**Background**

Our mining research group studies how hanging walls come loose in hard-rock stopes about one metre high. After a blast, people now crawl in and tap the roof with a bar to hear whether it is sound. We need a tracked inspection robot with an arm that goes in first. It looks at the roof, taps suspect patches and sends back what it sees and hears. We build it for our own experiments, so we will open it, change it and mend it often.

**Goals**

- Show the roof's temperature and shape, from the floor ahead to straight overhead and 120° to either side.
- Tap and listen squarely against roofs 1.0 to 1.3 m high.
- Carry 1.5 kg at the end of the arm.
- Drive at 0.4 m/s, climb 25° and cross rubble with steps of 200 mm.
- Work for 45 minutes at full draw, and recharge within 8 hours with the hull closed.
- Let a technician mend the running gear underground with hand tools.

**Constraints**

- Two robots a year.
- At most 1,500 mm long, 750 mm wide and 900 mm high when travelling.
- Mass 80 kg.
- Supply 25.6 V, 900 W continuous.
- Dripping water, mud and rock dust. It need not wade, and our stopes hold no flammable gas.
- A stop button must be within reach from either side. A stop cuts every motor and lasts until someone resets it.
- A middle-priced machine. A rockfall may take one, so cost matters, but less than being able to repair it.
- Our institute's workshop cuts, bends and machines metal in small batches. It can't pay for tooling that serves only one shape, and one or two technicians do all the assembly.

# The design

**What the stope asks for**

Mass comes first, because it loads everything else. The brief says 80 kg, but my running sum of pieces and bought units comes to about 92 kg. I therefore size the drives for 92 kg, or 902 N, and report the excess at the end.

On 25° the weight pulls back with 902 × sin 25° = 381 N. I allow a drag of 0.2 for belts sliding on their guides in mud, which adds 163 N. The tracks must push 545 N. For landings I take three times the weight on one front wheel, 2.7 kN.

Each track gets a 300 W brushless gearmotor of 32:1, good for 25 N m at the sprocket and 60 at the peak. The 20-tooth sprockets have a pitch radius of 81.2 mm, so two tracks push 2 × 25 / 0.0812 = 616 N. At 354°/s they run at 0.5 m/s. A spring-applied brake parks each track.

A moulded rubber track would need its own mould. I buy modular plastic conveyor chain instead, 25.4 mm in pitch and 200 mm wide. It parts at any hinge rod, and a torn link is replaced alone. The drive slides 18 mm aft on a jack screw to take up wear. A spanner reaches that screw through the sprocket and a window in the side frame.

**Steps higher than the front wheel**

The front wheel's axis is 107 mm above the floor, so a 200 mm step stands in front of the belt like a wall. A pair of front flippers solves this: with 391 mm between axes, they reach over the edge and press down. With half the robot's weight on their tips they need 451 N × 0.391 m = 176 N m.

Independent flippers would steer over uneven rubble better, but a second gearmotor weighs 5.2 kg, and I am already over. Both flippers share one shaft line.

The 200 W worm gearmotor gives 0.64 × 450 × 0.37 = 107 N m, which isn't enough directly. A 29:14 duplex chain brings it to about 220, which I rate at 200, with 300 at the peak. At the peak the chain pulls 300 / 0.0587 = 5.1 kN, against a breaking load of 31 kN. The worm locks itself, so there is no brake, and a slip clutch takes the landings.

The shafts are 25 mm 42CrMo4 with 18.9 mm squares. At 300 N m a square sees 300,000 / (0.208 × 18.9³) = 214 MPa in shear, against about 430 for 42CrMo4 with a yield of 750. Fatigue at the squares' shoulders has still to be worked out. The shaft runs through hollow stubs, and on each stub a double wheel turns in two 61810 bearings. This wheel carries the main belt and drives the flipper belt. If the flipper belt's row lands alone, the outer bearing sees 2.7 × 76.5 / 65 = 3.2 kN of its 6.1.

**Tapping a band instead of a ring**

The shoulder is 530 mm above the floor, and the upturned tool adds 96. For a 1.3 m roof the boom must rise 674 mm. A fixed 700 mm boom can do that, but only on a ring 189 mm from the shoulder, so the robot would have to shuffle for every other spot. An elbow would open the ring into a band. It also puts a second worm drive on the arm, 0.84 kg if it matches the shoulder's.

I choose a telescopic boom. The swivel moves from 604 to 862 mm, which at 1.3 m gives a band from 0 to 537 mm. The motor stays at the boom's root.

With the boom run out and level and the tool hanging, 1.5 kg gives 12.7 N m, and I estimate 12 more for boom, slide and tool, and 0.4 for the load's bracket. The tool can first stand upright with the boom at 34°. There the weights make 20.8 N m and the 13 N foot spring adds 9.3, so 30 N m in all. The shoulder's 24:1 motor and 50:1 worm give 35. Facing 25° downhill it takes 25.1 × cos 9° + 0.8 + 9.3 = 34.9, so the arm must be weighed, and reach less far there if it is heavier.

The other axes have enough too:
- **Slide:** 28 N of weight and 20 N of push, against 100.
- **Turret:** a tool held straight out adds 1.8 N m to the 25.1, and 26.9 × sin 25° = 11.4 N m on the slope, against 15.
- **Tool swivel:** 1.5 kg at the striking end, 101 mm out, is 1.5 N m, and the tool with its bracket adds about 0.3, against 2.
- **Head tilt:** about 1 kg at 75 mm is 0.7 N m, against 4.

The slide has no brake, so its screw has a lead of 2 mm. With 4 mm and no friction the weight would turn it with 28 × 4 / 2π = 18 N mm, more than the motor's detent of about 15, and the load could sink onto a hand. With 2 mm it is 9, and the slide runs at 25 mm/s. That the detent holds needs a test with the full payload.

In the tool a solenoid throws a hardened striker, and a microphone listens beside it. A sprung foot meets the rock first. It opens a switch after 1 mm, which stops the arm and leaves the striker its run-up.

Thermal and depth cameras share a pan-tilt head with two equal worm drives. A laser scanner sits on the nose.

**Keeping mud away from the electrics**

Two 6 mm side frames of 6061, joined by eleven 15 mm square bars, make the hull. Bulkheads of 1 mm sheet at both ends keep what the belts lift out of the bay between them. The battery stands on the floor bars. The four motor drives sit in open side bays, where air reaches them and a technician can draw them out. Drips and dust also reach them through the belts' grid, and the model has no covers there yet.

The arm stands on a welded deck. A 10 mm doubler under it carries the arm's moment to three short posts, two of them on a solid bar.

Cables reach the deck through three closed risers with keyed plugs, so the deck lifts off whole. The turret's leads pass a slip ring. The tool's lead runs in two thin tubes along the boom, and a loop between them takes up the stroke.

Both stop buttons break two loops. Each loop holds its own relay, and the relays in series feed the main contactor and the drives' enable.

**Making two a year**

Nothing here can repay a mould or die. Plates and sheets are laser cut, and bent where needed. Hubs, stubs and axles are turned. Bearing seats that must line up are cut in one set-up where the shape allows it. Belt sprockets are milled from acetal plate. Shells and covers with awkward insides are sintered in PA12, which needs no tooling. Motors, worm sets, bearings, belts and electronics are bought.

Assembly starts with the right frame, bars, tray and flipper drive. The left frame closes the hull, and battery, drives and lid follow. Wheels, belts and flippers go on from outside. The arm is built on a bench. The deck comes down onto its posts with arm and head in place, and its electronics box closes last.

**Checking against the brief**

- **Length:** met, 1,284 mm with flippers flat and about 1,315 with all belts fully taken up.
- **Width:** met, 670 mm.
- **Travelling height:** met, about 772 mm. The boom can't drop below 21°, because its cowl then lies about 5 mm above the front edge of the turret's slot.
- **Mass:** missed, about 92 kg against 80, still to be weighed. May it stay at that, or which goal should give way? A 30 Ah battery would save only about 2.4 kg, and leave 51 minutes.
- **Payload:** met on torque. The load is screwed to a bent plate on the tool's right side, under the range sensor. Its centre must lie no farther out than the striking end, and when the tool taps, the whole load must end short of it. A bracket of 0.2 kg would bring the swivel to 1.5 + 0.2 + 0.3 = 2.0 N m, all that it is rated for. This one weighs 0.05 kg and leaves it at 1.8. The swivel is to be tested with the full load.
- **Roof height:** met, 0.97 to 1.49 m with the tool upright. At 1.0 m the band is narrow, about 474 to 551 mm from the shoulder.
- **View:** met on travel, -30° to 90° in tilt and 150° each way in pan. How much of the picture the arm and the nose's instruments hide is to be tested. With the flippers folded back past 114° and their belts run out, the controller holds the pan under 50° to the left.
- **Speed:** met, 0.5 m/s.
- **Slope:** met on thrust, 616 N against 545. Grip and balance are to be tested. Grip takes a friction of tan 25° = 0.47; if smooth polypropylene can't find that on wet rock, the belts need rubber-faced modules.
- **Steps of 200 mm:** to be tested.
- **Power:** not shown yet. Tracks and flippers at rating take 584 W at the motor shafts, about 730 W electrical, the electronics about 70 and the track brakes 15: 815 of 900. Converter losses and the steppers' holding current are to be measured; above 900 the controller must slow the flippers.
- **Working time:** met, 25.6 V × 40 Ah / 900 W = 68 minutes.
- **Recharging:** met, 40 Ah at 7 A is about 6 hours, through a socket in the side panel.
- **Repair underground:** met for the belts, rollers and outer wheels. Missed for the inner front sprockets, which come off only with the left side of the hull open. They must be split across the shaft, bushes included, to come off forward once the belt is open; the joint's strength has to be worked out. The track gearmotors and the battery are harder too: the gearmotors come out only after the rear bulkhead, and the battery only after its strap and the right side's drives and cradles. May the gearmotors wait for the workshop? If not, the bulkhead must open round them.
- **Water, mud and dust:** to be tested, once the drives in the side bays are covered or sealed. The open bays rule out wading.
- **Stop:** missed for safe reach. Each side panel has a button, the left one beside the charging socket, but its face lies 20 mm inside the belt's outer edge, just above the idler's teeth. Both must move outside the belts. On top of the turret a hand couldn't strike it while the boom is down, because the boom's cowl would lie only a few millimetres above it. That the stop cuts every motor and lasts until a reset is to be tested.
- **Cost:** not costed; the bought units need quotes.

Two more weak spots stay open until the step tests. The flippers can't move separately, and each square has about 0.7° of play. If the squares hammer loose, they need clamped hubs.

The model that follows doesn't have the split sprockets yet. It can't be released before they are in, the stop buttons are moved, the drives are protected, and the mass and the gearmotors' repair are agreed.

design.py (build123d, millimetres) builds the pieces and their assembly, and ends with product, the parts list, where each made piece names the folder of its shop programs. Its other words: bodies: what moves as one, the first standing still; joins: how the copies of a body hold; joints: a tree, each at 0 in the pose drawn; couples: gears, screws, belts and cables; followers: pushed along until they touch; springs: their two ends; cables: drawn only; order: each copy with the way it comes from, and how far; show: about six seconds of the product at work; yearly: how many are made in a year; spec: the ratings, loads, sizes and flows of such a product; drives: what moves each axis; tools: tool points with their payload. Part 1 of 6:

FILE: design.py
"""Tracked mine inspection robot with flippers, a sounding arm and a pan-tilt sensor head.

x points forward and z up; the origin lies on the floor under the flipper axis. Side -1 is the right one, side 1 the left.
"""

import math
from contextlib import contextmanager

from build123d import *


SIDES = {-1: "right", 1: "left"}
CLEAR = {2.5: 2.9, 3: 3.4, 4: 4.5, 5: 5.5, 6: 6.6, 8: 9}  # ISO 273 clearance holes
COARSE = {2.5: 0.45, 3: 0.5, 4: 0.7, 5: 0.8, 6: 1, 8: 1.25, 10: 1.5}  # ISO 261 pitches
PILOT = 0.05  # play of a spigot in its bore
SLIP = 0.03  # play of a shaft in a keyed or set hub
TIGHT, SNUG = 0.02, 0.01  # interference of a bearing ring that is pressed in, and a lighter one for small rings and on shafts
KEY, KEY_SEAT, KEY_WAY = 6, 3.5, 2.8  # DIN 6885: width, depth in the shaft, depth in the hub
PIN_D, PIN_L, PIN_HOLE, LEAD_IN = 3, 12, 7.5, 0.5  # ISO 8752 spring pins and the depth of their holes; the chamfer at a seat's mouth
EDGE_BREAK = 0.3  # on the cut edges of large sheets and plates; the flat ones, which get it on the mill, are drawn square


def cos(angle):
    return math.cos(math.radians(angle))


def sin(angle):
    return math.sin(math.radians(angle))


def polar(r, angle, centre=(0, 0)):
    return centre[0] + r * cos(angle), centre[1] + r * sin(angle)


def circle(d, count, start=0, centre=(0, 0)):
    return [polar(d / 2, start + 360 * k / count, centre) for k in range(count)]


def grid(xs, ys):
    return [(x, y) for x in xs for y in ys]


def both(size, middle=0):
    return middle - size, middle + size


def pitch_radius(teeth, pitch):
    return pitch / 2 / sin(180 / teeth)


def wrap(wheels, pitch, first):
    """A chain laid anticlockwise round wheels (x, y, teeth), with a pin at the angle first on the first wheel: its pins, and a pin's angle on each wheel."""
    radii, runs = [pitch_radius(w[2], pitch) for w in wheels], []
    for k, (a, b) in enumerate(zip(wheels, wheels[1:] + wheels[:1])):
        drop, far = radii[k] - radii[(k + 1) % len(wheels)], math.dist(a[:2], b[:2])
        runs.append((math.degrees(math.atan2(b[1] - a[1], b[0] - a[0]) - math.acos(drop / far)), math.sqrt(far**2 - drop**2)))
    arcs = [(runs[k][0] - runs[k - 1][0]) % 360 * w[2] / 360 for k, w in enumerate(wheels)]
    straight = sum(length for _, length in runs)
    taut = straight / (round(sum(arcs) + straight / pitch) - sum(arcs))
    pins, phases, s = [], [], (first - runs[-1][0]) * wheels[0][2] / 360 % 1
    for k, (wheel, (leave, length)) in enumerate(zip(wheels, runs)):
        phases.append(runs[k - 1][0] + s * 360 / wheel[2])
        while s < arcs[k]:
            pins.append(polar(radii[k], runs[k - 1][0] + s * 360 / wheel[2], wheel))
            s += 1
        s -= arcs[k]
        while s < length / taut:
            pins.append(polar(s * taut, leave + 90, polar(radii[k], leave, wheel)))
            s += 1
        s -= length / taut
    return pins, phases


# ---- Running gear. Places are (x, z); a size across the robot counts from its middle plane.
BELT_PITCH, BELT_T, MAIN_BELT_W, FLIPPER_BELT_W, ROD_HEAD, POCKET_L = 25.4, 10, 200, 80, 6, 13
MAIN_SLOTS, FLIPPER_SLOTS = (12, 24, 36, 48, 60, 77, 93), (16, 25, 34)  # the grid, to each side of a belt's middle slot
BIG_TEETH, SMALL_TEETH, SPROCKET_T, TOOTH_H = 20, 8, 20, 7
STUB_TOOTH_H = 4  # the inner front sprockets only guide the belt
BIG_R = pitch_radius(BIG_TEETH, BELT_PITCH)
DRIVE, IDLER, PIVOT, TOP_WHEEL = (-768.5, 235), (-588, BIG_R + BELT_T / 2), (0, 107), (-105, 287)
SAG = (-110, IDLER[1])  # the slack belt leaves the floor here
ROLLER_D = 40
ROLLERS = grid((-501, -401, -345, -244, -184), [BELT_T + ROLLER_D / 2])
TRACK_Y, WHEEL_Y, FLIPPER_Y = 145, 222, 290  # middles of the main belt, of its outer wheels and of the flipper
INNER_Y, SKID_Y, SKID_T = 2 * TRACK_Y - WHEEL_Y, 100, 20  # the inner sprockets and the skids
HUB_D, HUB_L = 38, 34
CIRCLIPS = {38: (36, 1.75, 1.85), 50: (47, 2, 2.15)}  # DIN 471: groove diameter, thickness, groove width
HUB_SCREWS = circle(52, 4, 45)
FRONT_BORE, FRONT_SCREWS = 76, circle(90, 4, 45)
MAIN_PINS, MAIN_PHASES = wrap([(*DRIVE, BIG_TEETH), (*IDLER, BIG_TEETH), (*SAG, BIG_TEETH), (*PIVOT, BIG_TEETH), (TOP_WHEEL[0], TOP_WHEEL[1] - 0.3, SMALL_TEETH)], BELT_PITCH, 99)
WINDOW_ANGLE = 12  # where the sprockets' windows stand

FLIPPER_L, FLIPPER_ANGLE, FLIPPER_T, FLIPPER_GAP = 391, 41, 5, 68
FLIPPER_ROOT_R, FLIPPER_TIP_R = 72, 23.5
FLIPPER_PINS, FLIPPER_PHASES = wrap([(0, 0, BIG_TEETH), (FLIPPER_L, 0, SMALL_TEETH)], BELT_PITCH, MAIN_PHASES[3] - FLIPPER_ANGLE)
FLIPPER_TAPER = math.degrees(math.asin((FLIPPER_ROOT_R - FLIPPER_TIP_R) / FLIPPER_L))
FLIPPER_WINDOW = [(131, 34), (131, -34), (314, -12), (314, 12)]
FLIPPER_HUB_SCREWS = circle(70, 6, 36)
INNER_WINDOW = [(120, 37), (120, -37), *FLIPPER_WINDOW[2:]]
WEB_T, WEB_X, WEB_TAB, WEB_SCREWS = 8, 110, 78, both(47)
TIP_BLOCK_X, TIP_BLOCK_SCREWS, JACK_Z = 333, [(-3, -18), (-3, 18), (4, 0)], both(20)
TIP_TRAVEL, STRIP_X, STRIP_L = 25, 10, 350
TIP_JACK_L = 80  # the jack screws push the tip axle to the end of its slots
STEADY_T, STEADY_HALF, STEADY_CAP, STEADY_BOLTS, STEADY_SCREWS = 10, 50, 20, both(44.5), grid([57], both(21))  # the inner plate's split bearing

CHAIN_PITCH, CHAIN_ROLLER, CHAIN_ROWS, CHAIN_Y = 12.7, 8.51, both(13.92 / 2), 165  # ISO 606 08B-2, which breaks at 31 kN; it pulls 3.4 kN rated and 5.1 at the peak
WHEEL_TEETH, PINION_TEETH, CHAIN_SPAN, CHAIN_ANGLE = 29, 14, 139.6, 142
BOSS_THROW = 2  # the countershaft's bosses are eccentric: turned from hole to hole, both alike, they take up 8 mm of chain
COUNTER, BOSS = (polar(CHAIN_SPAN + more, CHAIN_ANGLE, PIVOT) for more in (0, BOSS_THROW))
CHAIN_PINS, CHAIN_PHASES = wrap([(*PIVOT, WHEEL_TEETH), (*COUNTER, PINION_TEETH)], CHAIN_PITCH, FLIPPER_ANGLE)
CHAIN_WHEEL_T, CHAIN_WHEEL_SCREWS, PINION_ENDS = 6, circle(56, 6, 15), (-10.5, 24.5)
SHAFT_D, SHAFT_END, SHAFT_SPLIT, SHAFT_TIP, END_PLAY = 25, 22, 136, 328, 1
CASING_Y, CASING_BACK_T, CASING_WALL, CASING_R = 145, 2, 1.5, 39.5  # the chain case: its back, its walls and its radius round the pinion
CASING_SCREWS, CASING_CAP_SCREWS = grid((-18, 40), [CASING_Y - 8]), [(PIVOT[0], z, 5.5 - CASING_Y) for z in both(45, PIVOT[1])]
SQUARE, SQUARE_L = 19, 39.5  # DIN 79 squares on the flipper shafts, which bear 92 MPa at 300 N m
SQUARE_PLAY = 0.1  # comes off the shafts; their milled flats and the broached holes together stray by 0.09 at worst
BUSH_D, BUSH_L, BUSH_FLANGE, COLLAR_D, COLLAR_L = 28, 21, 1.5, 38, 12
COUPLING_D, COUPLING_FLANGE, COUPLING_GRUB, GRUB_DIP = 42, 8, 6.5, 4
COUNTER_D, COUNTER_STEP, COUNTER_SHOULDER, COUNTER_KEY = 20, 26, 191, (8, 4, 3.3)  # its journals; DIN 6885 8 x 7
GEARBOX_Y, GEARBOX_HALF, GEARBOX_SCREWS, TORQUE_ARM_T = 84, 42, circle(85, 4, 45), 6
COUNTER_KEYS = ((-GEARBOX_Y, 70, 0), (7 - CHAIN_Y, 32, 0), (7 - CHAIN_Y, 32, 180))  # place, length, turn
READER_NOSE, READER_GAP = 16.5, 0.5  # from an encoder reader's screws to its face, and on to the ring
SMALL_READER, LARGE_READER = (ring / 2 + READER_GAP + READER_NOSE for ring in (41, 64))
READER_SCREWS, ENCODER_COVER_SCREWS = grid([0], both(14)), grid([0], both(30))

# ---- Hull
HULL_HALF, FRAME_T, FRAME_R, SKIN_T, BRACKET_T = 194, 6, 68, 1.5, 2
FRAME_Y = HULL_HALF + FRAME_T
PAN_Z, LID_Z, TAIL_X, CHIN_X, TAIL_SLOPE = 44.5, 302, -829, 64, 40  # outer faces
SKIN_SCREW_Y, POST_Y, TONGUE_HALF = 172, 32, 54  # in front, lid and pan end in tongues between the inner sprockets
BAR, BAR_HOLES, BAR_PINS = 15, (*both(POST_Y), *both(SKID_Y), *both(140), *both(SKIN_SCREW_Y)), 13  # two pins at each end, across its corners
FLOOR_BARS, TOP_BARS = (-465, -305, -160, -80), (-687, -484, -358, -232, -168)
TRAY_Z, TRAY_T = PAN_Z + SKIN_T + BAR, 4
TRAY_TOP = TRAY_Z + TRAY_T
TAIL_CORNER, NOSE_CORNER = (TAIL_X, 205), (-100, LID_Z)
TAIL_BAR = polar(SKIN_T + BAR / 2, 90 - TAIL_SLOPE, polar(142, -TAIL_SLOPE, TAIL_CORNER))
NOSE_BAR = polar(SKIN_T + BAR / 2, -135, polar(95, -45, NOSE_CORNER))
BARS = [*((x, TRAY_Z - BAR / 2) for x in FLOOR_BARS), *((x, LID_Z - SKIN_T - BAR / 2) for x in TOP_BARS), TAIL_BAR, NOSE_BAR]
BAR_TURNS, ARM_BAR = {TAIL_BAR: TAIL_SLOPE + 180, NOSE_BAR: 45}, BARS[len(FLOOR_BARS)]
# Two bulkheads shut the sprockets and what the belts lift out of the electrics bay
BULKHEAD_T, SEAM_W, SEAM_ROW, SEAM_SCREWS = 1, 20, 12, grid((*both(55), *both(130)), [0])
REAR_WALL_X, MOTOR_D, MOTOR_HOLE = ARM_BAR[0] + BAR / 2, 76, 82  # the track motors slide through grommets
REAR_FOOT = (REAR_WALL_X, TAIL_CORNER[1] + (SKIN_T - (REAR_WALL_X - TAIL_X) * sin(TAIL_SLOPE)) / cos(TAIL_SLOPE))
WELL, WELL_SLOPE = polar(81.3, CHAIN_ANGLE, PIVOT), CHAIN_ANGLE - 90  # the front bulkhead passes here, between sprocket and flipper gearmotor
FRONT_FOOT, FRONT_KNEE = (FLOOR_BARS[3] - BAR / 2 - 2, PAN_Z + SKIN_T), polar(-28, WELL_SLOPE, WELL)
FRONT_TOP = polar(((sum(NOSE_CORNER) - sum(WELL)) * cos(45) - SKIN_T - BULKHEAD_T) / cos(WELL_SLOPE - 45), WELL_SLOPE, WELL)
CHAIN_NOTCH, ENCODER_INLET = (54.8, 53), (61.3, -182)  # the notch's ends, up from the foot and from the well; the sleeve, up from the foot and across
DRAINS, CHUTE, CHUTE_LANES = grid((-625, -480, -320, -175, -120), [0]), (151, 194), ((-160, -114), both(86), (114, 160))  # the chutes count down the pan's tail
BAY_X, BAY_TOP = (-508, -177), 263
DRIVE_PILOT, DRIVE_SCREWS, HOUSING_L, BEVEL_BOX_L, TRACK_MOTOR_L = 46, [*circle(80, 2, 60), *circle(80, 2, 120)], 40, 56, 192
STUB_PILOT, STUB_SCREWS = 55, circle(76, 4, 45)
BOSS_D, BOSS_PILOT, BOSS_FLANGE, BOSS_H, BOSS_CIRCLE = 56, 61, 5, 11, 90
BOSS_SCREWS = [polar(BOSS_CIRCLE / 2, CHAIN_ANGLE + turn, BOSS) for turn in (-60, 0, 60)]
HOUSING_D, HOUSING_FLAT, JACK_BLOCK, JACK_SCREWS, JACK_T = 94, 34, (DRIVE[0] + 51, DRIVE[1]), both(10), 15
JACK_WINDOW = ((DRIVE[0], JACK_BLOCK[0] - JACK_T / 2), both(18, DRIVE[1]))  # a spanner reaches the jack's head and lock nut through the drive sprocket and this window
DRIVE_TRAVEL = (-18, 2)  # the track drive slides with both its sprockets: aft it takes up 32 mm of belt, more than one link
PANEL = [(-680, 280), (-688, 225), (-720, 158), (-660, 102), (-516, 102), (-516, 280)]
PANEL_T, PANEL_SCREWS = 3, [(-673, 274), (-524, 272), (-524, 152), (-702, 160)]
DISPLAY, DISPLAY_SCREWS, PANEL_STOP, LEFT_STOP, STOP_HOLE = (-625, 211), grid(both(34), both(34)), (-551, 186), (-600, 200), 22.3  # on the left the charging socket takes the first stop's place
DISPLAY_WINDOWS, DISPLAY_LAMPS = (((4, -4), 58, 27), ((6, 46), 36, 10)), grid((-15, -4, 7, 18), [-30])
PACKS, PACK_Y, PACK_W, PACK_D, PACK_H, CRADLE_H = (-461, -295), 197.5, 78, 75, 174, 23
PACK_SCREWS, CRADLE_SCREWS = grid(both(20), [-20]), grid(both(34), [-18])
RAIL_X, RAIL_W, RAIL_H, RAIL_SCREWS, RAIL_SEAT = (-514, -177), 35, 18, (-500, -400, -335, -205), 14
RAIL_Z = TRAY_TOP + CRADLE_H + PACK_H + RAIL_H / 2
WEAR_BARS, WEAR_T, WEAR_DEPTH, WEAR_BORE = TOP_BARS[1:4], 10, 2.5, 14  # skids, shoes and strips may wear this deep before a screw head shows
BATTERY, BATTERY_L, BATTERY_W, BATTERY_H = (-387, -42), 195, 165, 170
STRAP_SCREWS, PAD_T, PAD_GAP = grid([0], both(95)), 3, 2  # the strap squeezes a foam pad by a third
TRAY_WINDOWS = [((-375, -195), (52, 128)), ((-550, -497), (-52, 52)), ((-278, -195), (18, 42)), ((-278, -195), (-104, -58)), ((-452, -400), (52, 80)), ((-550, -497), (-146, -108)),
                *((both(25, x), both(28, y)) for x in PACKS for y in both(PACK_Y))]
TRAY_SCREWS = grid(FLOOR_BARS[:2], both(140))
TRAY_UNITS = {"Contactor": (-520, 90, 56), "Fuse holder": (-420, 110, 56), "Bus block": (-236, -20, 66), "Inertial unit": (-525, -80, 24)}  # x, y, screw spacing
BUS_WAYS, BUS_RETURNS = (8, 5, 5, 5, 5, 4, 4), {1: 5, 5: 5, 6: 4}  # diameters of the leads: the feed and six fused ways; the returns in the middle row
TERMINALS = {  # x and y on the unit, and the lead's diameter
    "Contactor": {"in": (15, 0, 8), "out": (-15, 0, 8), "standing": (27, -12, 8), "coil": (-25, -14, 4)},
    "Fuse holder": {"in": (-18, 0, 8), "out": (20, 0, 8), "charge": (-9, 8, 5), "standing": (-28, 0, 8), "converter": (30, -8, 5), "stop board": (10, -8, 4)},
    "Bus block": {(k, pole): (10 * k - 33, 10 * pole, d if pole else BUS_RETURNS[k]) for k, d in enumerate(BUS_WAYS) for pole in (-1, 0, 1) if pole or k in BUS_RETURNS}}
SHROUD_WALL, SHROUD_PLAY, SHROUD_ROOM, SHROUD_EAR = 1.5, 0.3, 10, 7  # the covers of these three units
STOP_BOARD, STOP_BOARD_AT, STOP_BOARD_SCREWS = (90, 90), (-233, -114, 150), grid(both(40), both(40))  # on the bracket's inner face
BOARD_FOOT_SCREWS, BOARD_T, STANDOFF = grid(both(35), [-18]), 1.6, 8
COVER_HALF, COVER_RIM, COVER_H, COVER_WALL, GASKET_T, GASKET_GAP = 46, 52, 40, 2, 3, 2  # the stop board's cover
COVER_SCREWS, COVER_INLETS, INLET_Z, STOP_PLUG_Y = grid(both(30), both(55.5)), (-37.5, -22.5, -2, 16.5, 33.5), 28, -30
RISERS = {"arm": (-545, 24), "deck": (-412, -19), "power": (-295, -19)}  # closed cable ways from lid to deck, between the belts, each with a socket on top
RISER_L, RISER_W, RISER_WAY, RISER_SCREWS = 84, 28, (both(32), both(12)), grid(both(37), [0])
SOCKET_T, PLUG_SCREWS, PLUG_FOOT, PLUG_HALF, PLUG_OUTLET = 3, grid(both(30.5), [0]), 7, 26, 20  # D-sub

# ---- Deck
DECK_TOP, DECK_T, DECK_HALF, DECK_REAR, DECK_KNEE, NOSE_L = 348, 2.5, 245, -714, -77, 165
DECK_Z = DECK_TOP - DECK_T
TUBE, TUBE_WALL = 20, 2
MITRE = math.tan(math.radians(22.5))
KNEE_X = DECK_KNEE + DECK_T * MITRE
NOSE = Pos(KNEE_X, 0, DECK_TOP) * Rot(0, 45, 0)  # x runs down the nose, z stands on it
CROSS_TUBES, SPINE_Y = (-466, -88), -5
DECK_BOLTS = [(TOP_BARS[0], -POST_Y), *grid(TOP_BARS[1:4], both(POST_Y))]
EAR_T, CLINCH_D = 3, 5.4  # the deck's units are screwed from above, through their ears into clinch nuts
TURRET_POST = (TOP_BARS[0], POST_Y)  # hangs under the turret, and is bolted from below
POSTS, DOUBLER_BOLTS, DOUBLER_T = [*DECK_BOLTS, TURRET_POST], [(TOP_BARS[0], -POST_Y), (TOP_BARS[1], POST_Y)], 10
BOX, BOX_L, BOX_W, BOX_H, BOX_T = (-580, -127.5), 240, 235, 52, 2
BOX_TOP = DECK_TOP + TUBE + BOX_H
PILLARS = grid(both(98), (-90, 70))
HOODS, HOOD_L, HOOD_W, HOOD_H, FAN_SCREWS = [(-57, -34), (48, 40)], 88, 98, 18, grid(both(35.75), both(35.75))
LOUVRE_W, LOUVRES = 61, ((1.5, 6.5), (8, 13))  # in all four sides, under the eaves, which shed dripping water: 2440 mm2 a hood
GLANDS, CONDUIT_GLAND = [(-98, -17), (-71, -17), (-98, -40), (-13, -17), (14, -17), (41, -17)], (-71, -40)
BOX_MARKERS = [(33, -104), (98, -56), (-70, 70)]
DOME, DOME_D, DOME_H, DOME_FOOT_H, DOME_SCREWS = (-753, -200), 90, 52, 6, circle(74, 3, 30)
DOME_INLET, BOX_OUTLET = (0, 29), (-20, -36)
BOX_STUD = (8 - BOX_L / 2, -42)
DECK_UNITS = {"Computer": (-580, -125, 122), "Converter": (-398, 95, 72), "Head controller": (-180, 30, 62), "Isolator": (-250, 110, 58), "Terminal strip": (-380, -185, 30)}  # x, y, screw spacing across
NOSE_UNITS = {"Network switch": (73, -150, 100), "Radio": (70, -52, 100)}
DUCTS = {"Long duct": (-440, -51, 300), "Short duct": (-440, 12, 200)}  # x, y, length
SHELF_X, SHELF_HALF, SHELF_Z, SHELF_T = (-102, 128), 62, 433, 3
SHELF_MARKERS, SHELF_FOOT_SCREWS = [(-86, -25), (-53, 48), (42, -38)], grid([-118], both(45))
WHIP, WHIP_L, WHIP_ANGLE, WHIP_TURN = (-35, 421), 130, 45, 80  # the whip leans to the left, past the head's sweep
AMPLIFIER = ((-78, -42), (-44, -4), (393, SHELF_Z))
PLATFORM_KNEE = (NOSE * Pos(NOSE_L + 5, 0, TUBE)).position
PLATFORM_TOP = PLATFORM_KNEE.Z + SHELF_T
PLATFORM_BOLTS, PLATFORM_SCREWS, UPRIGHTS = grid([NOSE_L - TUBE / 2], both(30)), grid([113], both(35)), grid([73], both(53))
GUARD_X, GUARD_Y, GUARD_TIP, GUARD_SCREWS = 84, 40, 139, grid(both(9), [22])
SCANNER, SCANNER_SCREWS = (180, 0, 356), grid(both(20), both(18))
BRACKET_FACE_SCREWS, JUNCTION = grid(both(15), (312, 334)), (-46, 412)
SCANNER_INLET = (-51, 368)  # the scanner's data lead passes the shelf here

# ---- Arm
TURRET_AT, BASE_D, BASE_H = (-660, 105), 190, 108
TURRET_Z, PLATE_T = DECK_TOP + BASE_H + 2, 6
TURRET = Pos(*TURRET_AT, TURRET_Z)  # the turret plate's underside
BASE_SCREWS, SLEW_OUTER, SLEW_INNER, MOTOR_DISC_SCREWS = circle(181, 6, 30), circle(105, 8, 22.5), circle(65, 8), circle(164, 4, 45)
DOUBLER_SCREWS = [BASE_SCREWS[k] for k in (1, 3, 4, 5)]  # the left, rear, right and front one of those that pass the doubler
SLEW_Z, LEDGE_Z, DISC_Z, GEAR_Z = 92, 85, 71, 75.5  # above the base's foot; the motor hangs wholly inside the base
DISC_T, STOP_R, GEAR_HUB, BASE_RELIEF = 4, 75, 13.5, (184, 16, 68)  # the relief: diameter, from, to
HARNESS_ANGLE, HARNESS_Z, HARNESS_D = -52, 29, 20  # the arm's cables enter the base here
SLIP_RING_D, SLIP_RING_SCREWS, ROTOR_D, ROTOR_FLATS, ROTOR_Z, ROTOR_STAY_SCREWS = 30, circle(38, 3, 60), 18, 15, (-28, -18), grid(both(7), [49])
RING_BORE = 46  # of the turret's encoder ring
MODULE, GEAR_TEETH, SPUR_TEETH, GEAR_W, BACKLASH = 1.5, 60, 20, 9, 0.12
SPUR_X = MODULE * (GEAR_TEETH + SPUR_TEETH) / 2
PINION_BORE, PINION_KEY, FELT_T = 12, (4, 2.5, 1.8), 3  # DIN 6885 4 x 4; the felt is squeezed to 2
TURRET_MOTOR_SCREWS, PINION_HUB = circle(35, 4, 45), 7
TURRET_R, TURRET_REAR, TURRET_FRONT, TURRET_H, SHELL_T = 97, (-135, 62), (134, 40), 112, 3
SLOPE_X, SLOPE_ANGLE, SLOT_X, SLOT_HALF = 42, 22.5, (-128, 84), 54
TURRET_TAB = (both(3.5, 25), (13, 32))  # stands out of the front wall
TURRET_TIE = grid([-50], (89, 105))  # a white cable tie stands out of the rear wall
SHOULDER_X, SHOULDER_Z, BOOM_ANGLE, COWL_TILT = -40, 72, 21, 5
BOOM = TURRET * Pos(SHOULDER_X, 0, SHOULDER_Z) * Rot(0, -BOOM_ANGLE, 0)
CHEEK_Y, CHEEK_T, CHEEK_FEET, CHEEK_PINS = 54, 11, both(20), both(10)
WORM_Y, WORM_Z, WORM_BLOCKS, WORM_FEET = 22, SHOULDER_Z - 47.5, (-78, 31), both(15)
WHEEL_ROOM = 84  # kept free round the shoulder's worm wheel, which is 79.5 over its teeth
WORM_BLOCK_T, WORM_ROWS, WORM_PINS = 18, both(5), both(9)
MOTOR_BLOCK_X, SHOULDER_MOTOR_SCREWS, COWL_HUB_SCREWS = 64, circle(26, 4, 45), circle(30, 4, 45)
WORM_GUARD_SCREWS = grid((-20, 47), [41])
COWL_X, COWL_TOP, COWL_R, COWL_HALF, COWL_T = 154, 70, 29, 50, 3
COWL_HOLES, LIP_SCREWS = [(140, 48), (140, 21), (104, 20)], (138, 149)
SHOULDER_STOPS = [polar(46, BOOM_ANGLE + COWL_TILT + end + edge, polar(COWL_R + 3, BOOM_ANGLE + COWL_TILT + end + out))
                  for end, edge, out in ((-0.5, 0, -90), (81, 90, 180))]  # pins in the cheeks meet the cowl's lower and rear edge
BOOM_H, ROOT_X, NOSE_X, BLOCK_T, BUFFER_L = 42, 75, 397, 12, 11
ROOT_SCREWS, RODS, ROD_D, ROD_SEAT = (-27, 10), grid(both(27), both(17)), 10, 4
CARRIAGE_X, CARRIAGE_L, RAM_D, RAM_X, BOSS_L, RAM_GRUB = ROOT_X + BLOCK_T + BUFFER_L, 30, 20, (112, 474), 36, 22
ROD_SEAT_D, RAM_SEAT_D = ROD_D + SLIP, RAM_D + SLIP  # rods and ram are ground and precision-drawn stock, so their play is in the bores
STROKE = NOSE_X - BUFFER_L - CARRIAGE_X - CARRIAGE_L
NEMA_SCREWS, NUT_SCREWS = grid(both(15.5), both(15.5)), circle(16, 4, 45)  # NEMA 17 face, Tr8 flange nut
STAY, END_SWITCH, STAY_BARREL = (-27, -35), (28, 0), (175, 260)
STAY_WAIST = (12, 9, 63)  # diameter, and its start and end from the front
GUIDE_BUSH, RAM_BUSH = (12, 15), (23, 20)  # outside, length
CABLE_TUBE_D, CABLE_TUBE_L, UPPER_TUBE, LOWER_TUBE, TUBE_STARTS = 8, 265, (41, 20), (-8, -35), (32, 114)  # one on the root block, one on the carriage
HOLDER_T, HOLDER_SCREWS, NOSE_INLET, SWITCH_WAY = 8, grid(both(9), [-19]), (20, -33), (-38, -35)
FORK_X, SWIVEL, FORK_GAP, FORK_HALF, FORK_BOLT = 450, (604, 2), 22.5, 28.5, 463
FORK_ROWS = [(450, 27, 57, 15, 14), (470, 23, 56, 15.5, 13), (495, 13, 50, 16, 10), (518, 10, 46, 18, 9), (543, 20, 42, 24, 6), (565, 16, 39, 28, 4), (582, 6, 33, 28, 3), (596, -7, 23, 28, 3), (606, -9, 12, 28, 3)]  # x, underside, top, half width, corner
TOOL_ANGLE, HORN_D = 7, 13
HORN_SCREWS, SERVO_SCREWS = circle(HORN_D, 4, 45), grid(both(8), (4, -12))
TOOL = BOOM * Pos(SWIVEL[0], 0, SWIVEL[1]) * Rot(0, BOOM_ANGLE - TOOL_ANGLE, 0)
TOOL_L, TOOL_W, TOOL_TOP, TOOL_FLOOR, TOOL_WALL = 107, 100, -21, -87, 3
TOOL_SCREWS, STRIKER_X, SOLENOID_Z, SOLENOID_SCREWS, STRIKE = grid(both(47.5), both(44)), 30, -74.5, circle(18, 2, 90), 20
STRIKER_SEAT, STRIKER_THREAD, STRIKER_L = TOOL_WALL + 1.5, 4.5, 10  # the striker stays outside the plunger's wiper; its tip reaches 22 past the floor
GUTTER, WIPERS = (34, 42), {4: 10, 8: 14}  # the upturned cup drains through the far wall; rod and seat of the wipers
# The sprung foot meets the rock first. Its switch opens after FOOT_TRIP and stops the arm, which leaves the striker 7 mm of run-up.
# The spring gives 6.6 N at rest and 13 N at the end of its travel: at most 1.3 N m on the swivel
FOOT, FOOT_D, FOOT_H, FOOT_TRIP, FOOT_TRAVEL = (21, -22), 8, 10, 1, 7
FOOT_SEAT, FOOT_COLLAR_T, BRIDGE_Z, BRIDGE_T, BRIDGE_SCREWS = -66, 2, -42, 6, grid((36, 45.5), [FOOT[1]])
SPRING_WIRE, SPRING_D, SPRING_COILS, SPRING_FREE, SPRING_FITTED = 0.8, 9, 8, 29, BRIDGE_Z - FOOT_SEAT - FOOT_COLLAR_T
SWITCH_L, SWITCH_W, SWITCH_H, SWITCH_GAP, SWITCH_PRESSED = 12.8, 5.8, 6.5, 0.5, 1.5  # the foot's collar holds its button in, so a broken lead also stops the arm
SWITCH_AT = (FOOT[0], FOOT[1] - 9.2, FOOT_SEAT - SWITCH_GAP - SWITCH_H)
SERVO_COVER_X, SERVO_COVER_SCREWS = (28.5, 31), grid([15], (-15, 11))
SOUNDER, SOUNDER_AT, SOUNDER_SCREWS, SOUNDER_POSTS = (40, 72), (-28, 0, -76), [(-15, -31), (15, 31)], [(10, -34), (-10, 34)]
MICROPHONE, TOOL_INLET = (5, -28), (-30, -54)  # the cable leaves through the far wall, away from the rock
GAP_RANGER, PANE = Plane((15, 30, -61), (1, 0, 0), (0, 0, -1)), (16.5, 6)  # looks along the strike, through a pane in the floor
RANGERS = [Plane((3, -TOOL_W / 2, -36), (1, 0, 0), (0, -1, 0)), Plane((TOOL_L / 2, 12, -36), (0, 1, 0), (1, 0, 0))]
RANGER_SCREWS = grid(both(18.5), [0])
LOAD_Y, LOAD_TOP, LOAD_SCREWS = -54, -46, grid(both(40), (-76, -56))  # the load's bracket, whose plate stays under the range sensor

# ---- Head
HEAD_AT, TILT_Z, TILT_ANGLE = (-266, -110), 454, 51
CASE_HALF, CASE_BACK, CASE_FRONT, CASE_FOOT, HEAD_WORM = 21, -25, 29, -48, -27  # the worm housing
PAN_DRIVE, TILT_DRIVE = Pos(*HEAD_AT, DECK_TOP + CASE_HALF), Pos(*HEAD_AT, TILT_Z) * Rot(90, 0, 0)
CAP_SCREWS, CASE_SIDE_SCREWS, CASE_FOOT_SCREWS = grid(both(19), both(19)), [(-18, 18), (18, 18), (-14, -41), (14, -41)], grid(both(14), both(8))
WORM_ENDS, THRUST_T = (6, 41), 4  # from the motor's face; a thrust bearing lies at each end of the worm
WHEEL_BORE, WORM_BORE = 44, 17  # the wheel is 42.4 over its teeth, and the worm 15.6
SHIM_T = 0.5  # each bearing stack has a shim, picked from 0.1 to 1 at assembly so that 0.02 to 0.07 of end play is left
PAN_LIMIT, TILT_LIMITS, HOME_R, HOME_DIP, ARM_R = 150, (-30, 90), 13.5, 3.5, 17  # pins run in a groove of the cap; each axis homes against its end, 2 degrees past the range
CAP_SPIGOT = 8 - SHIM_T
TILT_PINS = [polar(HOME_R, 90 + side * PAN_LIMIT - limit) for side, limit in zip(SIDES, TILT_LIMITS)]
HEAD = Pos(*HEAD_AT, TILT_Z) * Rot(0, -TILT_ANGLE, 0)
HEAD_X, HEAD_HALF, HEAD_Z, HEAD_WALL, HEAD_PLATE_T = (-43, 56), 95, (37, 112), 2.5, 3
ARM_Y, ARM_T, ARM_SCREWS, HEAD_SCREWS = 30, 10, both(8), grid((-36, 16), both(88))
LENS, LENS_D, DEPTH_PORTS, DEPTH_Z = (-44, 88), 36, (-39, -11, 37), 55
DEPTH_SCREWS, THERMAL_SCREWS, HEAD_GLAND = grid([36], both(55)), grid((-28, -2), [-47]), (-15, -76)


# ---- Features that many pieces share. Those that return nothing work on the part being built.
def block(x, y, z, mode=Mode.ADD):
    with Locations((sum(x) / 2, sum(y) / 2, sum(z) / 2)):
        Box(abs(x[1] - x[0]), abs(y[1] - y[0]), abs(z[1] - z[0]), mode=mode)


def rounds(d, spots, z0, z1, mode=Mode.ADD):
    with Locations(*[(x, y, (z0 + z1) / 2) for x, y in spots]):
        Cylinder(d / 2, abs(z1 - z0), mode=mode)


def holes(d, spots, z0, z1):
    rounds(d, spots, z0, z1, Mode.SUBTRACT)


def drill(d, spots, along, depth, mode=Mode.SUBTRACT):
    """Holes that start at the spots and run along any direction."""
    with Locations(*[Plane(spot, z_dir=along).location for spot in spots]):
        Cylinder(d / 2, depth, align=(Align.CENTER, Align.CENTER, Align.MIN), mode=mode)


def countersinks(m, spots, along, depth):
    """Clearance holes for ISO 10642 screws."""
    drill(CLEAR[m], spots, along, depth)
    with Locations(*[Plane(spot, z_dir=along).location for spot in spots]):
        Cone(1.12 * m, m / 2, 0.62 * m, align=(Align.CENTER, Align.CENTER, Align.MIN), mode=Mode.SUBTRACT)


def worn(spots, along, deep=WEAR_DEPTH):
    return [tuple(Vector(spot) + Vector(along).normalized() * deep) for spot in spots]


def wear_holes(spots, along, depth):
    """Holes for ISO 10642 M6 screws, whose heads lie WEAR_DEPTH under a sliding face."""
    bored = WEAR_DEPTH + 1.12 * 6 - WEAR_BORE / 2
    drill(CLEAR[6], spots, along, depth)
    drill(WEAR_BORE, spots, along, bored)
    with Locations(*[Plane(spot, z_dir=along).location for spot in worn(spots, along, bored)]):
        Cone(WEAR_BORE / 2, 3, WEAR_BORE / 2 - 3, align=(Align.CENTER, Align.CENTER, Align.MIN), mode=Mode.SUBTRACT)


def pierce(d, face, spots, depth):
    """Holes that run into a plane, at spots on it."""
    drill(d, [face.from_local_coords(spot) for spot in lift(spots, 0)], -face.z_dir, depth)


def seats(d, spots, along, depth):
    """Bores with a lead-in at their mouths."""
    drill(d, spots, along, depth)
    with Locations(*[Plane(spot, z_dir=along).location for spot in spots]):
        Cone(d / 2 + LEAD_IN, d / 2 - LEAD_IN, 2 * LEAD_IN, align=(Align.CENTER, Align.CENTER, Align.MIN), mode=Mode.SUBTRACT)


def square_hole(z0, z1):
    block(both(SQUARE / 2), both(SQUARE / 2), (z0, z1), Mode.SUBTRACT)


def keyway(bore, z0, z1, key=KEY, deep=KEY_WAY):
    block((0, bore / 2 + deep), both(key / 2), (z0, z1), Mode.SUBTRACT)


def keyseat(d, z, length, key=KEY, deep=KEY_SEAT, turn=0):
    with BuildSketch(Plane.YZ.rotated((0, 0, turn)).offset(d / 2 - deep)) as seat:
        with Locations((0, z)):
            SlotOverall(length, key, rotation=90)
    extrude(seat.sketch, amount=key, mode=Mode.SUBTRACT)


def outline(points, plane=Plane.XY, radius=0):
    with BuildSketch(plane) as shape:
        with BuildLine():
            Polyline(*points, close=True)
        make_face()
        if radius:
            fillet(shape.vertices(), radius)
    return shape.sketch


def slab(x, y, z, radius, mode=Mode.ADD):
    """A block with its upright edges rounded."""
    with BuildSketch(Plane.XY.offset(z[0])) as plan:
        with Locations((sum(x) / 2, sum(y) / 2)):
            RectangleRounded(x[1] - x[0], y[1] - y[0], radius)
    extrude(plan.sketch, amount=z[1] - z[0], dir=(0, 0, 1), mode=mode)


def groove(d, z, width):
    """Cuts a groove round a turned piece, down to d."""
    revolve(outline([(d / 2, z), (d, z), (d, z + width), (d / 2, z + width)], Plane.XZ), Axis.Z, mode=Mode.SUBTRACT)


def band(*discs):
    """The outline that a band takes round discs (x, y, r), listed anticlockwise."""
    pairs = list(zip(discs, discs[1:] + discs[:1]))
    leave = [math.degrees(math.atan2(b[1] - a[1], b[0] - a[0]) - math.acos((a[2] - b[2]) / math.dist(a[:2], b[:2]))) for a, b in pairs]
    with BuildSketch() as shape:
        with BuildLine():
            for k, (a, b) in enumerate(pairs):
                if (turn := (leave[k] - leave[k - 1] + 1e-6) % 360) > 1e-3:
                    ThreePointArc(polar(a[2], leave[k - 1], a), polar(a[2], leave[k] - turn / 2, a), polar(a[2], leave[k], a))
                Line(polar(a[2], leave[k], a), polar(b[2], leave[k], b))
        make_face()
    return shape.sketch


def turned(outside, inside=None, edge=0.5):
    """Half a section for revolve. Each side reads: start z, then (diameter, up to z) for each step. Outer corners are chamfered as lead-ins."""
    def corners(steps):
        starts = [steps[0], *(z for _, z in steps[1:])]
        return [Vector(d / 2, z) for (d, end), start in zip(steps[1:], starts) for z in (start, end)]

    ring, points = corners(outside) + corners(inside or (outside[0], (0, outside[-1][1])))[::-1], []
    for a, b, c in zip(ring[-1:] + ring, ring, ring[1:] + ring[:1]):
        broken = b.X > 0 and (b - a).cross(c - b).Z > 0 and min((b - a).length, (c - b).length) > 2.4 * edge > 0
        points += [b + (a - b).normalized() * edge, b + (c - b).normalized() * edge] if broken else [b]
    return outline(points, Plane.XZ)


def bent(points, t, plane=Plane.XZ):
    """The section of a bent sheet that lies to the left of the points. Inner bend radii equal the thickness."""
    points = [Vector(p) for p in points]
    ways = [(b - a).normalized() for a, b in zip(points, points[1:])]
    lefts = [Vector(-w.Y, w.X) for w in ways]
    others = [p + (a + b) * (t / (1 + a.dot(b))) for p, a, b in zip(points, lefts[:1] + lefts, lefts + lefts[-1:])]
    with BuildSketch(plane) as shape:
        with BuildLine():
            Polyline(*points, *others[::-1], close=True)
        make_face()
        for k in range(1, len(ways)):
            inner, outer = (others[k], points[k]) if ways[k - 1].cross(ways[k]).Z > 0 else (points[k], others[k])
            for corner, radius in ((inner, t), (outer, 2 * t)):
                fillet(shape.vertices().sort_by_distance(corner)[0], radius)
    return shape.sketch


def break_edges(sheet, t):
    """Chamfers the outline and the windows of a bent sheet on both faces; round holes stay square"""
    through = lambda edge: abs(edge.length - t) < 1e-3
    cuts = [face for face in sheet.faces() if any(map(through, face.edges()))]
    chamfer([edge for face in cuts for edge in face.edges() if not (through(edge) or edge.is_closed)], EDGE_BREAK)


def lift(spots, z):
    return [(x, y, z) for x, y in spots]


def shift(spots, by):
    return [(x + by[0], y + by[1]) for x, y in spots]


def unit_screws(x, y, spacing):
    return grid(both(spacing / 2, x), [y])


def ear_screws(x, y, spacing):
    return grid([x], both(spacing / 2, y))


def bar_pins(bar):
    return circle(BAR_PINS, 2, 45 - BAR_TURNS.get(bar, 0), bar)


AXIS = [(0, 0)]
UP, DOWN, FORE, AFT, LEFT, RIGHT = (0, 0, 1), (0, 0, -1), (1, 0, 0), (-1, 0, 0), (0, 1, 0), (0, -1, 0)


# ---- Hull
def make_side_frame():
    with BuildPart() as frame:
        extrude(band((*DRIVE, FRAME_R), (*IDLER, FRAME_R), (ROLLERS[-1][0], IDLER[1], FRAME_R), (*PIVOT, FRAME_R), (*TOP_WHEEL, 18)), amount=FRAME_T)
        slab(BAY_X, (TRAY_Z, BAY_TOP), (0, FRAME_T), 3, Mode.SUBTRACT)
        slab((DISPLAY[0] - 46, PANEL_STOP[0] + 21), (135, DISPLAY[1] + 56), (0, FRAME_T), 8, Mode.SUBTRACT)  # behind the blue panel
        for d, centre in ((STUB_PILOT, PIVOT), (BOSS_PILOT, BOSS)):
            holes(d, [centre], 0, FRAME_T)
        holes(10.2, [*ROLLERS, TOP_WHEEL, IDLER], 0, FRAME_T)
        with BuildSketch():  # the track drive slides here
            for wide, spots in ((DRIVE_PILOT + 0.3, AXIS), (CLEAR[6], DRIVE_SCREWS)):
                with Locations(*shift(spots, (DRIVE[0] + sum(DRIVE_TRAVEL) / 2, DRIVE[1]))):
                    SlotCenterToCenter(DRIVE_TRAVEL[1] - DRIVE_TRAVEL[0], wide)
        extrude(amount=FRAME_T, mode=Mode.SUBTRACT)
        slab(*JACK_WINDOW, (0, FRAME_T), 2, Mode.SUBTRACT)
        holes(CLEAR[6], [*BARS, *shift(STUB_SCREWS, PIVOT)], 0, FRAME_T)
        holes(PIN_D, [pin for bar in BARS for pin in bar_pins(bar)], 0, FRAME_T)
        holes(5, [*BOSS_SCREWS, *grid(RAIL_SCREWS, [RAIL_Z]), *shift(grid([0], JACK_SCREWS), JACK_BLOCK)], 0, FRAME_T)
        holes(4, PANEL_SCREWS, 0, FRAME_T)
    return frame.part


def plain_bar():
    with BuildPart() as bar:
        Box(BAR, 2 * HULL_HALF, BAR)
        for side in SIDES:
            drill(6, [(0, side * HULL_HALF, 0)], (0, -side, 0), 15)
            drill(PIN_D, [(x, side * HULL_HALF, z) for x, z in bar_pins((0, 0))], (0, -side, 0), PIN_HOLE)
    return bar.part


def make_cross_bar():
    with BuildPart() as bar:
        add(plain_bar())
        holes(6, grid([0], BAR_HOLES), -BAR / 2, BAR / 2)
        drill(9, [(BAR / 2, side * y, 0) for side in SIDES for y in (6, 18, 48, 60, 72, 84, 114, 126, 156)], AFT, BAR)  # lightening holes
    return bar.part


def make_arm_bar():  # the solid top bar, which takes the arm's moment and carries the rear bulkhead
    with BuildPart() as bar:
        add(plain_bar())
        holes(6, grid([0], (-POST_Y, *both(SKIN_SCREW_Y))), -BAR / 2, BAR / 2)
        holes(CLEAR[6], [(0, POST_Y)], -BAR / 2, BAR / 2)
        drill(4, [(BAR / 2, y, 0) for y, _ in SEAM_SCREWS], AFT, 10)
    return bar.part


SKIN_HOLES = (*both(SKID_Y), *both(SKIN_SCREW_Y))
HEEL = (TAIL_X + (TAIL_CORNER[1] - PAN_Z) * cos(TAIL_SLOPE) / sin(TAIL_SLOPE), PAN_Z)


def seam(corner, heading, outward, skin=SKIN_T):
    """The skin's outer face at the screws of a bulkhead's flange, which runs from the corner along the heading."""
    x, z = polar(skin, outward, polar(SEAM_ROW, heading, corner))
    return Plane((x, 0, z), LEFT, (cos(outward), 0, sin(outward)))


def slope(start, end):
    """A plane across the hull; its x runs from start toward end, and its y to the left."""
    way = Vector(end[0] - start[0], 0, end[1] - start[1])
    return Plane((start[0], 0, start[1]), way, way.cross(Vector(LEFT)))


TAIL_SEAM, FLOOR_SEAM, LID_SEAM = seam(REAR_FOOT, -TAIL_SLOPE, 270 - TAIL_SLOPE), seam(FRONT_FOOT, 180, 270), seam(FRONT_TOP, -45, 45, SKIN_T + BULKHEAD_T)
LOWER_WALL, UPPER_WALL = (slope(*ends).offset(BULKHEAD_T) for ends in ((FRONT_FOOT, FRONT_KNEE), (WELL, FRONT_TOP)))  # the front bulkhead's dry side


def tongue(start, heading):
    """Narrows a skin from start on, along the heading."""
    with Locations(*[Pos(start[0], side * TONGUE_HALF, start[1]) * Rot(0, -heading, 0) * Pos(100, side * 100, 0) for side in SIDES]):
        Box(200, 200, 240, mode=Mode.SUBTRACT)


def make_belly_pan():
    with BuildPart() as pan:
        extrude(bent([polar(131, -TAIL_SLOPE, TAIL_CORNER), HEEL, (CHIN_X - 36, PAN_Z), (CHIN_X, PAN_Z + 36), (CHIN_X, 136)], SKIN_T), amount=HULL_HALF - 0.3, both=True)
        tongue((-69, PAN_Z), 0)
        with BuildSketch(slope(TAIL_CORNER, HEEL)):  # mud falls out here, behind the rear bulkhead
            for lane in CHUTE_LANES:
                with Locations((sum(CHUTE) / 2, sum(lane) / 2)):
                    RectangleRounded(CHUTE[1] - CHUTE[0], lane[1] - lane[0], 4)
        extrude(amount=SKIN_T, mode=Mode.SUBTRACT)
        holes(8.5, DRAINS, PAN_Z, PAN_Z + SKIN_T)
        holes(CLEAR[6], [*grid(FLOOR_BARS, both(SKIN_SCREW_Y)), *grid(FLOOR_BARS[:3], both(SKID_Y))], PAN_Z, PAN_Z + SKIN_T)
        drill(CLEAR[6], [(TAIL_BAR[0], y, TAIL_BAR[1]) for y in SKIN_HOLES], (-sin(TAIL_SLOPE), 0, -cos(TAIL_SLOPE)), BAR)
        for face in (TAIL_SEAM, FLOOR_SEAM):
            pierce(CLEAR[4], face, SEAM_SCREWS, SKIN_T)
        break_edges(pan, SKIN_T)
    return pan.part


def make_rear_bulkhead():
    with BuildPart() as wall:
        extrude(bent([(REAR_WALL_X, LID_Z - SKIN_T - 0.3), REAR_FOOT, polar(SEAM_W, -TAIL_SLOPE, REAR_FOOT)], BULKHEAD_T), amount=HULL_HALF - 0.3, both=True)
        drill(MOTOR_HOLE, [(REAR_WALL_X, y, DRIVE[1]) for y in both(MOTOR_Y)], FORE, BULKHEAD_T)
        drill(CLEAR[4], [(REAR_WALL_X, y, ARM_BAR[1]) for y, _ in SEAM_SCREWS], FORE, BULKHEAD_T)
        pierce(CLINCH_D, TAIL_SEAM, SEAM_SCREWS, SKIN_T + BULKHEAD_T)
    return wall.part


def make_front_bulkhead():
    with BuildPart() as wall:
        extrude(bent([polar(SEAM_W, 180, FRONT_FOOT), FRONT_FOOT, FRONT_KNEE, FRONT_TOP, polar(SEAM_W, -45, FRONT_TOP)], BULKHEAD_T), amount=HULL_HALF - 0.3, both=True)
        for face, ends in ((LOWER_WALL, (CHAIN_NOTCH[0], 100)), (UPPER_WALL, (-40, CHAIN_NOTCH[1]))):  # the chain case fills this notch
            with Locations(face):
                block(ends, (CASING_Y - 0.3, HULL_HALF), both(3), Mode.SUBTRACT)
        pierce(10, LOWER_WALL, [ENCODER_INLET], BULKHEAD_T)
        pierce(CLINCH_D, UPPER_WALL, CASING_SCREWS, BULKHEAD_T)
        for face in (FLOOR_SEAM, LID_SEAM):
            pierce(CLINCH_D, face, SEAM_SCREWS, SKIN_T + BULKHEAD_T)
    return wall.part

def make_hull_lid():
    with BuildPart() as lid:
        extrude(bent([polar(230, -45, NOSE_CORNER), NOSE_CORNER, (ARM_BAR[0] - 9, LID_Z)], SKIN_T), amount=HULL_HALF - 0.3, both=True)
        tongue(polar(140, -45, NOSE_CORNER), -45)
        holes(CLEAR[6], [*grid(TOP_BARS, both(SKIN_SCREW_Y)), *grid(TOP_BARS[1:], both(SKID_Y)), *POSTS], LID_Z - SKIN_T, LID_Z)
        drill(CLEAR[6], [(NOSE_BAR[0], y, NOSE_BAR[1]) for y in SKIN_HOLES], (1, 0, 1), BAR)
        pierce(CLEAR[4], LID_SEAM, SEAM_SCREWS, SKIN_T)
        for x, y in RISERS.values():
            slab(both(RISER_WAY[0][1], x), both(RISER_WAY[1][1], y), (LID_Z - SKIN_T, LID_Z), 4, Mode.SUBTRACT)
            holes(CLEAR[3], shift(RISER_SCREWS, (x, y)), LID_Z - SKIN_T, LID_Z)
        break_edges(lid, SKIN_T)
    return lid.part


def make_cable_riser():  # z = 0 on the lid; the deck lifts off over it
    high = DECK_Z - LID_Z
    way = lambda inset: [both(half - inset) for _, half in RISER_WAY]
    with BuildPart() as riser:
        slab(both(RISER_L / 2), both(RISER_W / 2), (0, high), 10)
        slab(*way(0.3), (-4, 0), 4)  # a lip, which covers the lid's edge
        slab(*way(1.8), (-4, 2), 2.5, Mode.SUBTRACT)
        slab(*way(0), (2, high), 4, Mode.SUBTRACT)
        for ends in ((0, 10), (high - 10, high)):
            holes(2.3, RISER_SCREWS, *ends)
    return riser.part


def cradle_place(x, side):
    return Pos(x, side * PACK_Y, TRAY_TOP) * Rot(0, 0, 90 + 90 * side)


def make_tray():
    rear, front, inner, outer, ear = -560, -180, 158, PACK_Y + PACK_D / 2, (BAY_X[0] + 3, BAY_X[1] - 3)
    with BuildPart() as tray:
        extrude(outline([(rear, -inner), (ear[0], -inner), (ear[0], -outer), (front, -outer), (front, outer), (ear[0], outer), (ear[0], inner), (rear, inner)], radius=3), amount=TRAY_T)
        block(both(BATTERY_L / 2 + 0.3, BATTERY[0]), both(BATTERY_W / 2 + 0.3, BATTERY[1]), (0, TRAY_T), Mode.SUBTRACT)  # locates the battery
        for x, y in TRAY_WINDOWS:
            slab(x, y, (0, TRAY_T), 8, Mode.SUBTRACT)
        holes(CLEAR[6], TRAY_SCREWS, 0, TRAY_T)
        holes(CLEAR[4], [spot for unit in TRAY_UNITS.values() for spot in unit_screws(*unit)], 0, TRAY_T)
        cradles = [(x + u, side * (PACK_Y - v)) for x in PACKS for side in SIDES for u, v in CRADLE_SCREWS]
        covers = [spot for name in TERMINALS for spot in shift(shroud_screws(name), TRAY_UNITS[name])]
        holes(4, [*cradles, *covers, *shift(STRAP_SCREWS, BATTERY), *shift(BOARD_FOOT_SCREWS, STOP_BOARD_AT)], 0, TRAY_T)
    return tray.part


def shroud_screws(name):
    return grid([0], both(UNIT_SIZES[name][1] / 2 + SHROUD_EAR))


def shroud(name):
    """A cover that shuts a unit in on the tray. Each lead leaves through a close spout."""
    long, wide, high = UNIT_SIZES[name]
    x, y, roof = long / 2 + SHROUD_PLAY, wide / 2 + SHROUD_PLAY, high + SHROUD_ROOM
    with BuildPart() as cover:
        slab(both(x + SHROUD_WALL), both(y + SHROUD_WALL), (0, roof + SHROUD_WALL), 3 + SHROUD_WALL)
        slab(both(6), both(wide / 2 + SHROUD_EAR + 5), (0, EAR_T), 3)
        slab(both(x), both(y), (0, roof), 3, Mode.SUBTRACT)
        for u, v, d in TERMINALS[name].values():
            rounds(d + 2.6, [(u, v)], roof, roof + 7)
        for u, v, d in TERMINALS[name].values():
            holes(d + 0.2, [(u, v)], roof, roof + 7)
        holes(CLEAR[4], shroud_screws(name), 0, EAR_T)
    return cover.part


def make_contactor_cover():
    return shroud("Contactor")


def make_fuse_cover():
    return shroud("Fuse holder")


def make_bus_cover():
    return shroud("Bus block")


def make_battery_strap():
    half, high = BATTERY_W / 2 + 1.5, BATTERY_H + PAD_GAP - TRAY_T
    with BuildPart() as strap:
        extrude(bent([(-half - 18, 0), (-half, 0), (-half, high), (half, high), (half, 0), (half + 18, 0)], BRACKET_T, Plane.YZ), amount=20, both=True)
        holes(CLEAR[4], STRAP_SCREWS, 0, BRACKET_T)
    return strap.part


def make_board_bracket():
    high = STOP_BOARD_AT[2] - TRAY_TOP
    with BuildPart() as bracket:
        extrude(bent([(-28, 0), (0, 0), (0, high + 60)], BRACKET_T, Plane.YZ), amount=COVER_RIM, both=True)
        holes(CLEAR[4], BOARD_FOOT_SCREWS, 0, BRACKET_T)
        drill(CLEAR[3], [(x, 0, high + z) for x, z in (*STOP_BOARD_SCREWS, *COVER_SCREWS)], RIGHT, BRACKET_T)
    return bracket.part


def make_board_cover():  # z = 0 on the bracket; its cables leave downward
    outer = both(COVER_HALF + COVER_WALL)
    with BuildPart() as cover:
        slab(outer, outer, (GASKET_GAP, COVER_H + COVER_WALL), 3)
        slab(both(COVER_RIM), both(COVER_RIM + 7), (GASKET_GAP, GASKET_GAP + 4), 3)
        rounds(6.5, COVER_SCREWS, 0, 10)  # these stop the gasket's squeeze at a third
        slab(both(COVER_HALF), both(COVER_HALF), (0, COVER_H), 1, Mode.SUBTRACT)
        holes(2.3, COVER_SCREWS, 0, 10)
        drill(10, [(x, -COVER_HALF, INLET_Z) for x in COVER_INLETS], RIGHT, COVER_WALL)
    return cover.part


def make_board_gasket():
    with BuildPart() as gasket:
        slab(both(COVER_RIM), both(COVER_RIM), (0, GASKET_T), 3)
        slab(both(COVER_HALF), both(COVER_HALF), (0, GASKET_T), 1, Mode.SUBTRACT)
    return gasket.part


def make_stop_board():
    with BuildPart() as board:
        block(both(STOP_BOARD[0] / 2), both(STOP_BOARD[1] / 2), (0, BOARD_T))
        holes(3.2, STOP_BOARD_SCREWS, 0, BOARD_T)
    return board.part


def side_panel(hole):
    with BuildPart() as panel:
        extrude(outline(PANEL, radius=4), amount=PANEL_T)
        holes(CLEAR[4], PANEL_SCREWS, 0, PANEL_T)
        holes(hole, [PANEL_STOP], 0, PANEL_T)
    return panel.part


def make_blue_panel():  # carries the GX20 charging socket and the left stop button
    with BuildPart() as panel:
        add(side_panel(20.2))
        holes(STOP_HOLE, [LEFT_STOP], 0, PANEL_T)
    return panel.part


def make_control_panel():
    with BuildPart() as panel:
        add(side_panel(STOP_HOLE))
        holes(CLEAR[3], shift([*DISPLAY_SCREWS, *DISPLAY_LAMPS], DISPLAY), 0, PANEL_T)
        for (x, y), wide, high in DISPLAY_WINDOWS:
            slab(both(wide / 2, DISPLAY[0] + x), both(high / 2, DISPLAY[1] + y), (0, PANEL_T), 1, Mode.SUBTRACT)
    return panel.part


def make_pack_cradle():
    half, back = PACK_W / 2 + 3, PACK_D / 2
    with BuildPart() as cradle:
        block(both(half), (-back - 2, back + 14), (0, CRADLE_H))
        block((-half, 108), (back, back + 14), (0, CRADLE_H + 4))  # the pack's back stop, and a kerb for its wires
        block((half, half + 16), (back, back + 14), (0, CRADLE_H + 18))
        slab(both(28), (-30, 34), (0, CRADLE_H), 4, Mode.SUBTRACT)
        block((3 - half, 105), (back + 3, back + 11), (0, CRADLE_H), Mode.SUBTRACT)
        drill(12, [(x, -back - 2, CRADLE_H + 2) for x in both(15)], LEFT, 5)  # finger scallops
        drill(2.3, [(0, -back - 2, CRADLE_H / 2)], LEFT, 10)
        holes(9, CRADLE_SCREWS, CRADLE_H - 2, CRADLE_H)
        countersinks(4, lift(CRADLE_SCREWS, CRADLE_H - 2), DOWN, CRADLE_H)
    return cradle.part


def make_pack_rail():
    with BuildPart() as rail:
        block(RAIL_X, both(RAIL_H / 2), (0, RAIL_W))
        holes(CLEAR[5], grid(RAIL_SCREWS, [0]), 0, RAIL_W)  # screwed on from outside, so that it draws out with both packs
        holes(9, grid(RAIL_SCREWS, [0]), RAIL_SEAT, RAIL_W)
        holes(13, grid((-461, -421, -383, -367, -351, -295, -256, -240, -224, -189), [0]), 0, 28)  # lightening holes
        drill(CLEAR[5], [(x + u, RAIL_H / 2, RAIL_W / 2) for x in PACKS for u, _ in PACK_SCREWS], RIGHT, RAIL_H)
    return rail.part


def make_wear_strip():
    with BuildPart() as strip:
        slab(both(145), both(10), (0, WEAR_T), 5)
        wear_holes([(x - WEAR_BARS[1], 0, WEAR_T) for x in WEAR_BARS], DOWN, WEAR_T)
    return strip.part


SKID_R = BIG_R * cos(180 / BIG_TEETH) - BELT_T / 2 - 0.7  # just inside the belt
SKID_SOLE = IDLER[1] - SKID_R
SKID_TAIL = polar(BAR / 2 + SKIN_T + WEAR_T, 270 - TAIL_SLOPE, TAIL_BAR)
SHOE_NOSE = polar(BAR / 2 + SKIN_T + WEAR_T, 45, NOSE_BAR)


def make_skid():  # backs the belt's inner half against the ground; drawn in the robot's x and z
    tail = polar(118, -TAIL_SLOPE, TAIL_CORNER)
    under = polar(WEAR_T, 270 - TAIL_SLOPE, tail)
    knee = (under[0] + (under[1] - SKID_SOLE) * cos(TAIL_SLOPE) / sin(TAIL_SLOPE), SKID_SOLE)
    with BuildPart() as skid:
        with BuildSketch() as side:
            Polygon(tail, under, knee, (SAG[0] - 15, SKID_SOLE), (SAG[0] + 25, 26), (SAG[0] + 25, PAN_Z), HEEL, align=None)
            fillet(side.vertices().sort_by_distance(knee)[0], SKID_R)
            for start, end in ((-610, FLOOR_BARS[0]), FLOOR_BARS[:2], FLOOR_BARS[1:3]):
                with Locations(((start + end) / 2, PAN_Z - 14)):
                    SlotOverall(end - start - 34, 16, mode=Mode.SUBTRACT)
        extrude(amount=SKID_T / 2, both=True)
        wear_holes([(x, SKID_SOLE, 0) for x in FLOOR_BARS[:3]], LEFT, PAN_Z - SKID_SOLE)
        wear_holes(lift([SKID_TAIL], 0), (sin(TAIL_SLOPE), cos(TAIL_SLOPE), 0), WEAR_T)
    return skid.part


def make_nose_shoe():  # leads the belt's inner half over the lid's knee; drawn in the robot's x and z
    rear, knee, end = TOP_BARS[-1] - 20, (NOSE_CORNER[0] + WEAR_T * MITRE, LID_Z + WEAR_T), polar(115, -45, NOSE_CORNER)
    with BuildPart() as shoe:
        with BuildSketch() as side:
            Polygon((rear, LID_Z), NOSE_CORNER, end, polar(WEAR_T, 45, end), knee, (rear + 6, knee[1]), (rear, knee[1] - 4), align=None)
            fillet(side.vertices().sort_by_distance(knee)[0], 25)
        extrude(amount=SKID_T / 2, both=True)
        wear_holes([(TOP_BARS[-1], knee[1], 0)], RIGHT, WEAR_T)
        wear_holes(lift([SHOE_NOSE], 0), (-1, -1, 0), WEAR_T)
    return shoe.part


def make_deck_post():
    high = DECK_Z - LID_Z
    with BuildPart() as post:
        revolve(turned((0, (18, high))), Axis.Z)
        holes(6, AXIS, 0, 17)
        holes(6, AXIS, high - 17, high)
    return post.part


def make_short_post():  # stands under the doubler
    high = DECK_Z - DOUBLER_T - LID_Z
    with BuildPart() as post:
        revolve(turned((0, (18, high))), Axis.Z)
        holes(6, AXIS, 0, high)
    return post.part
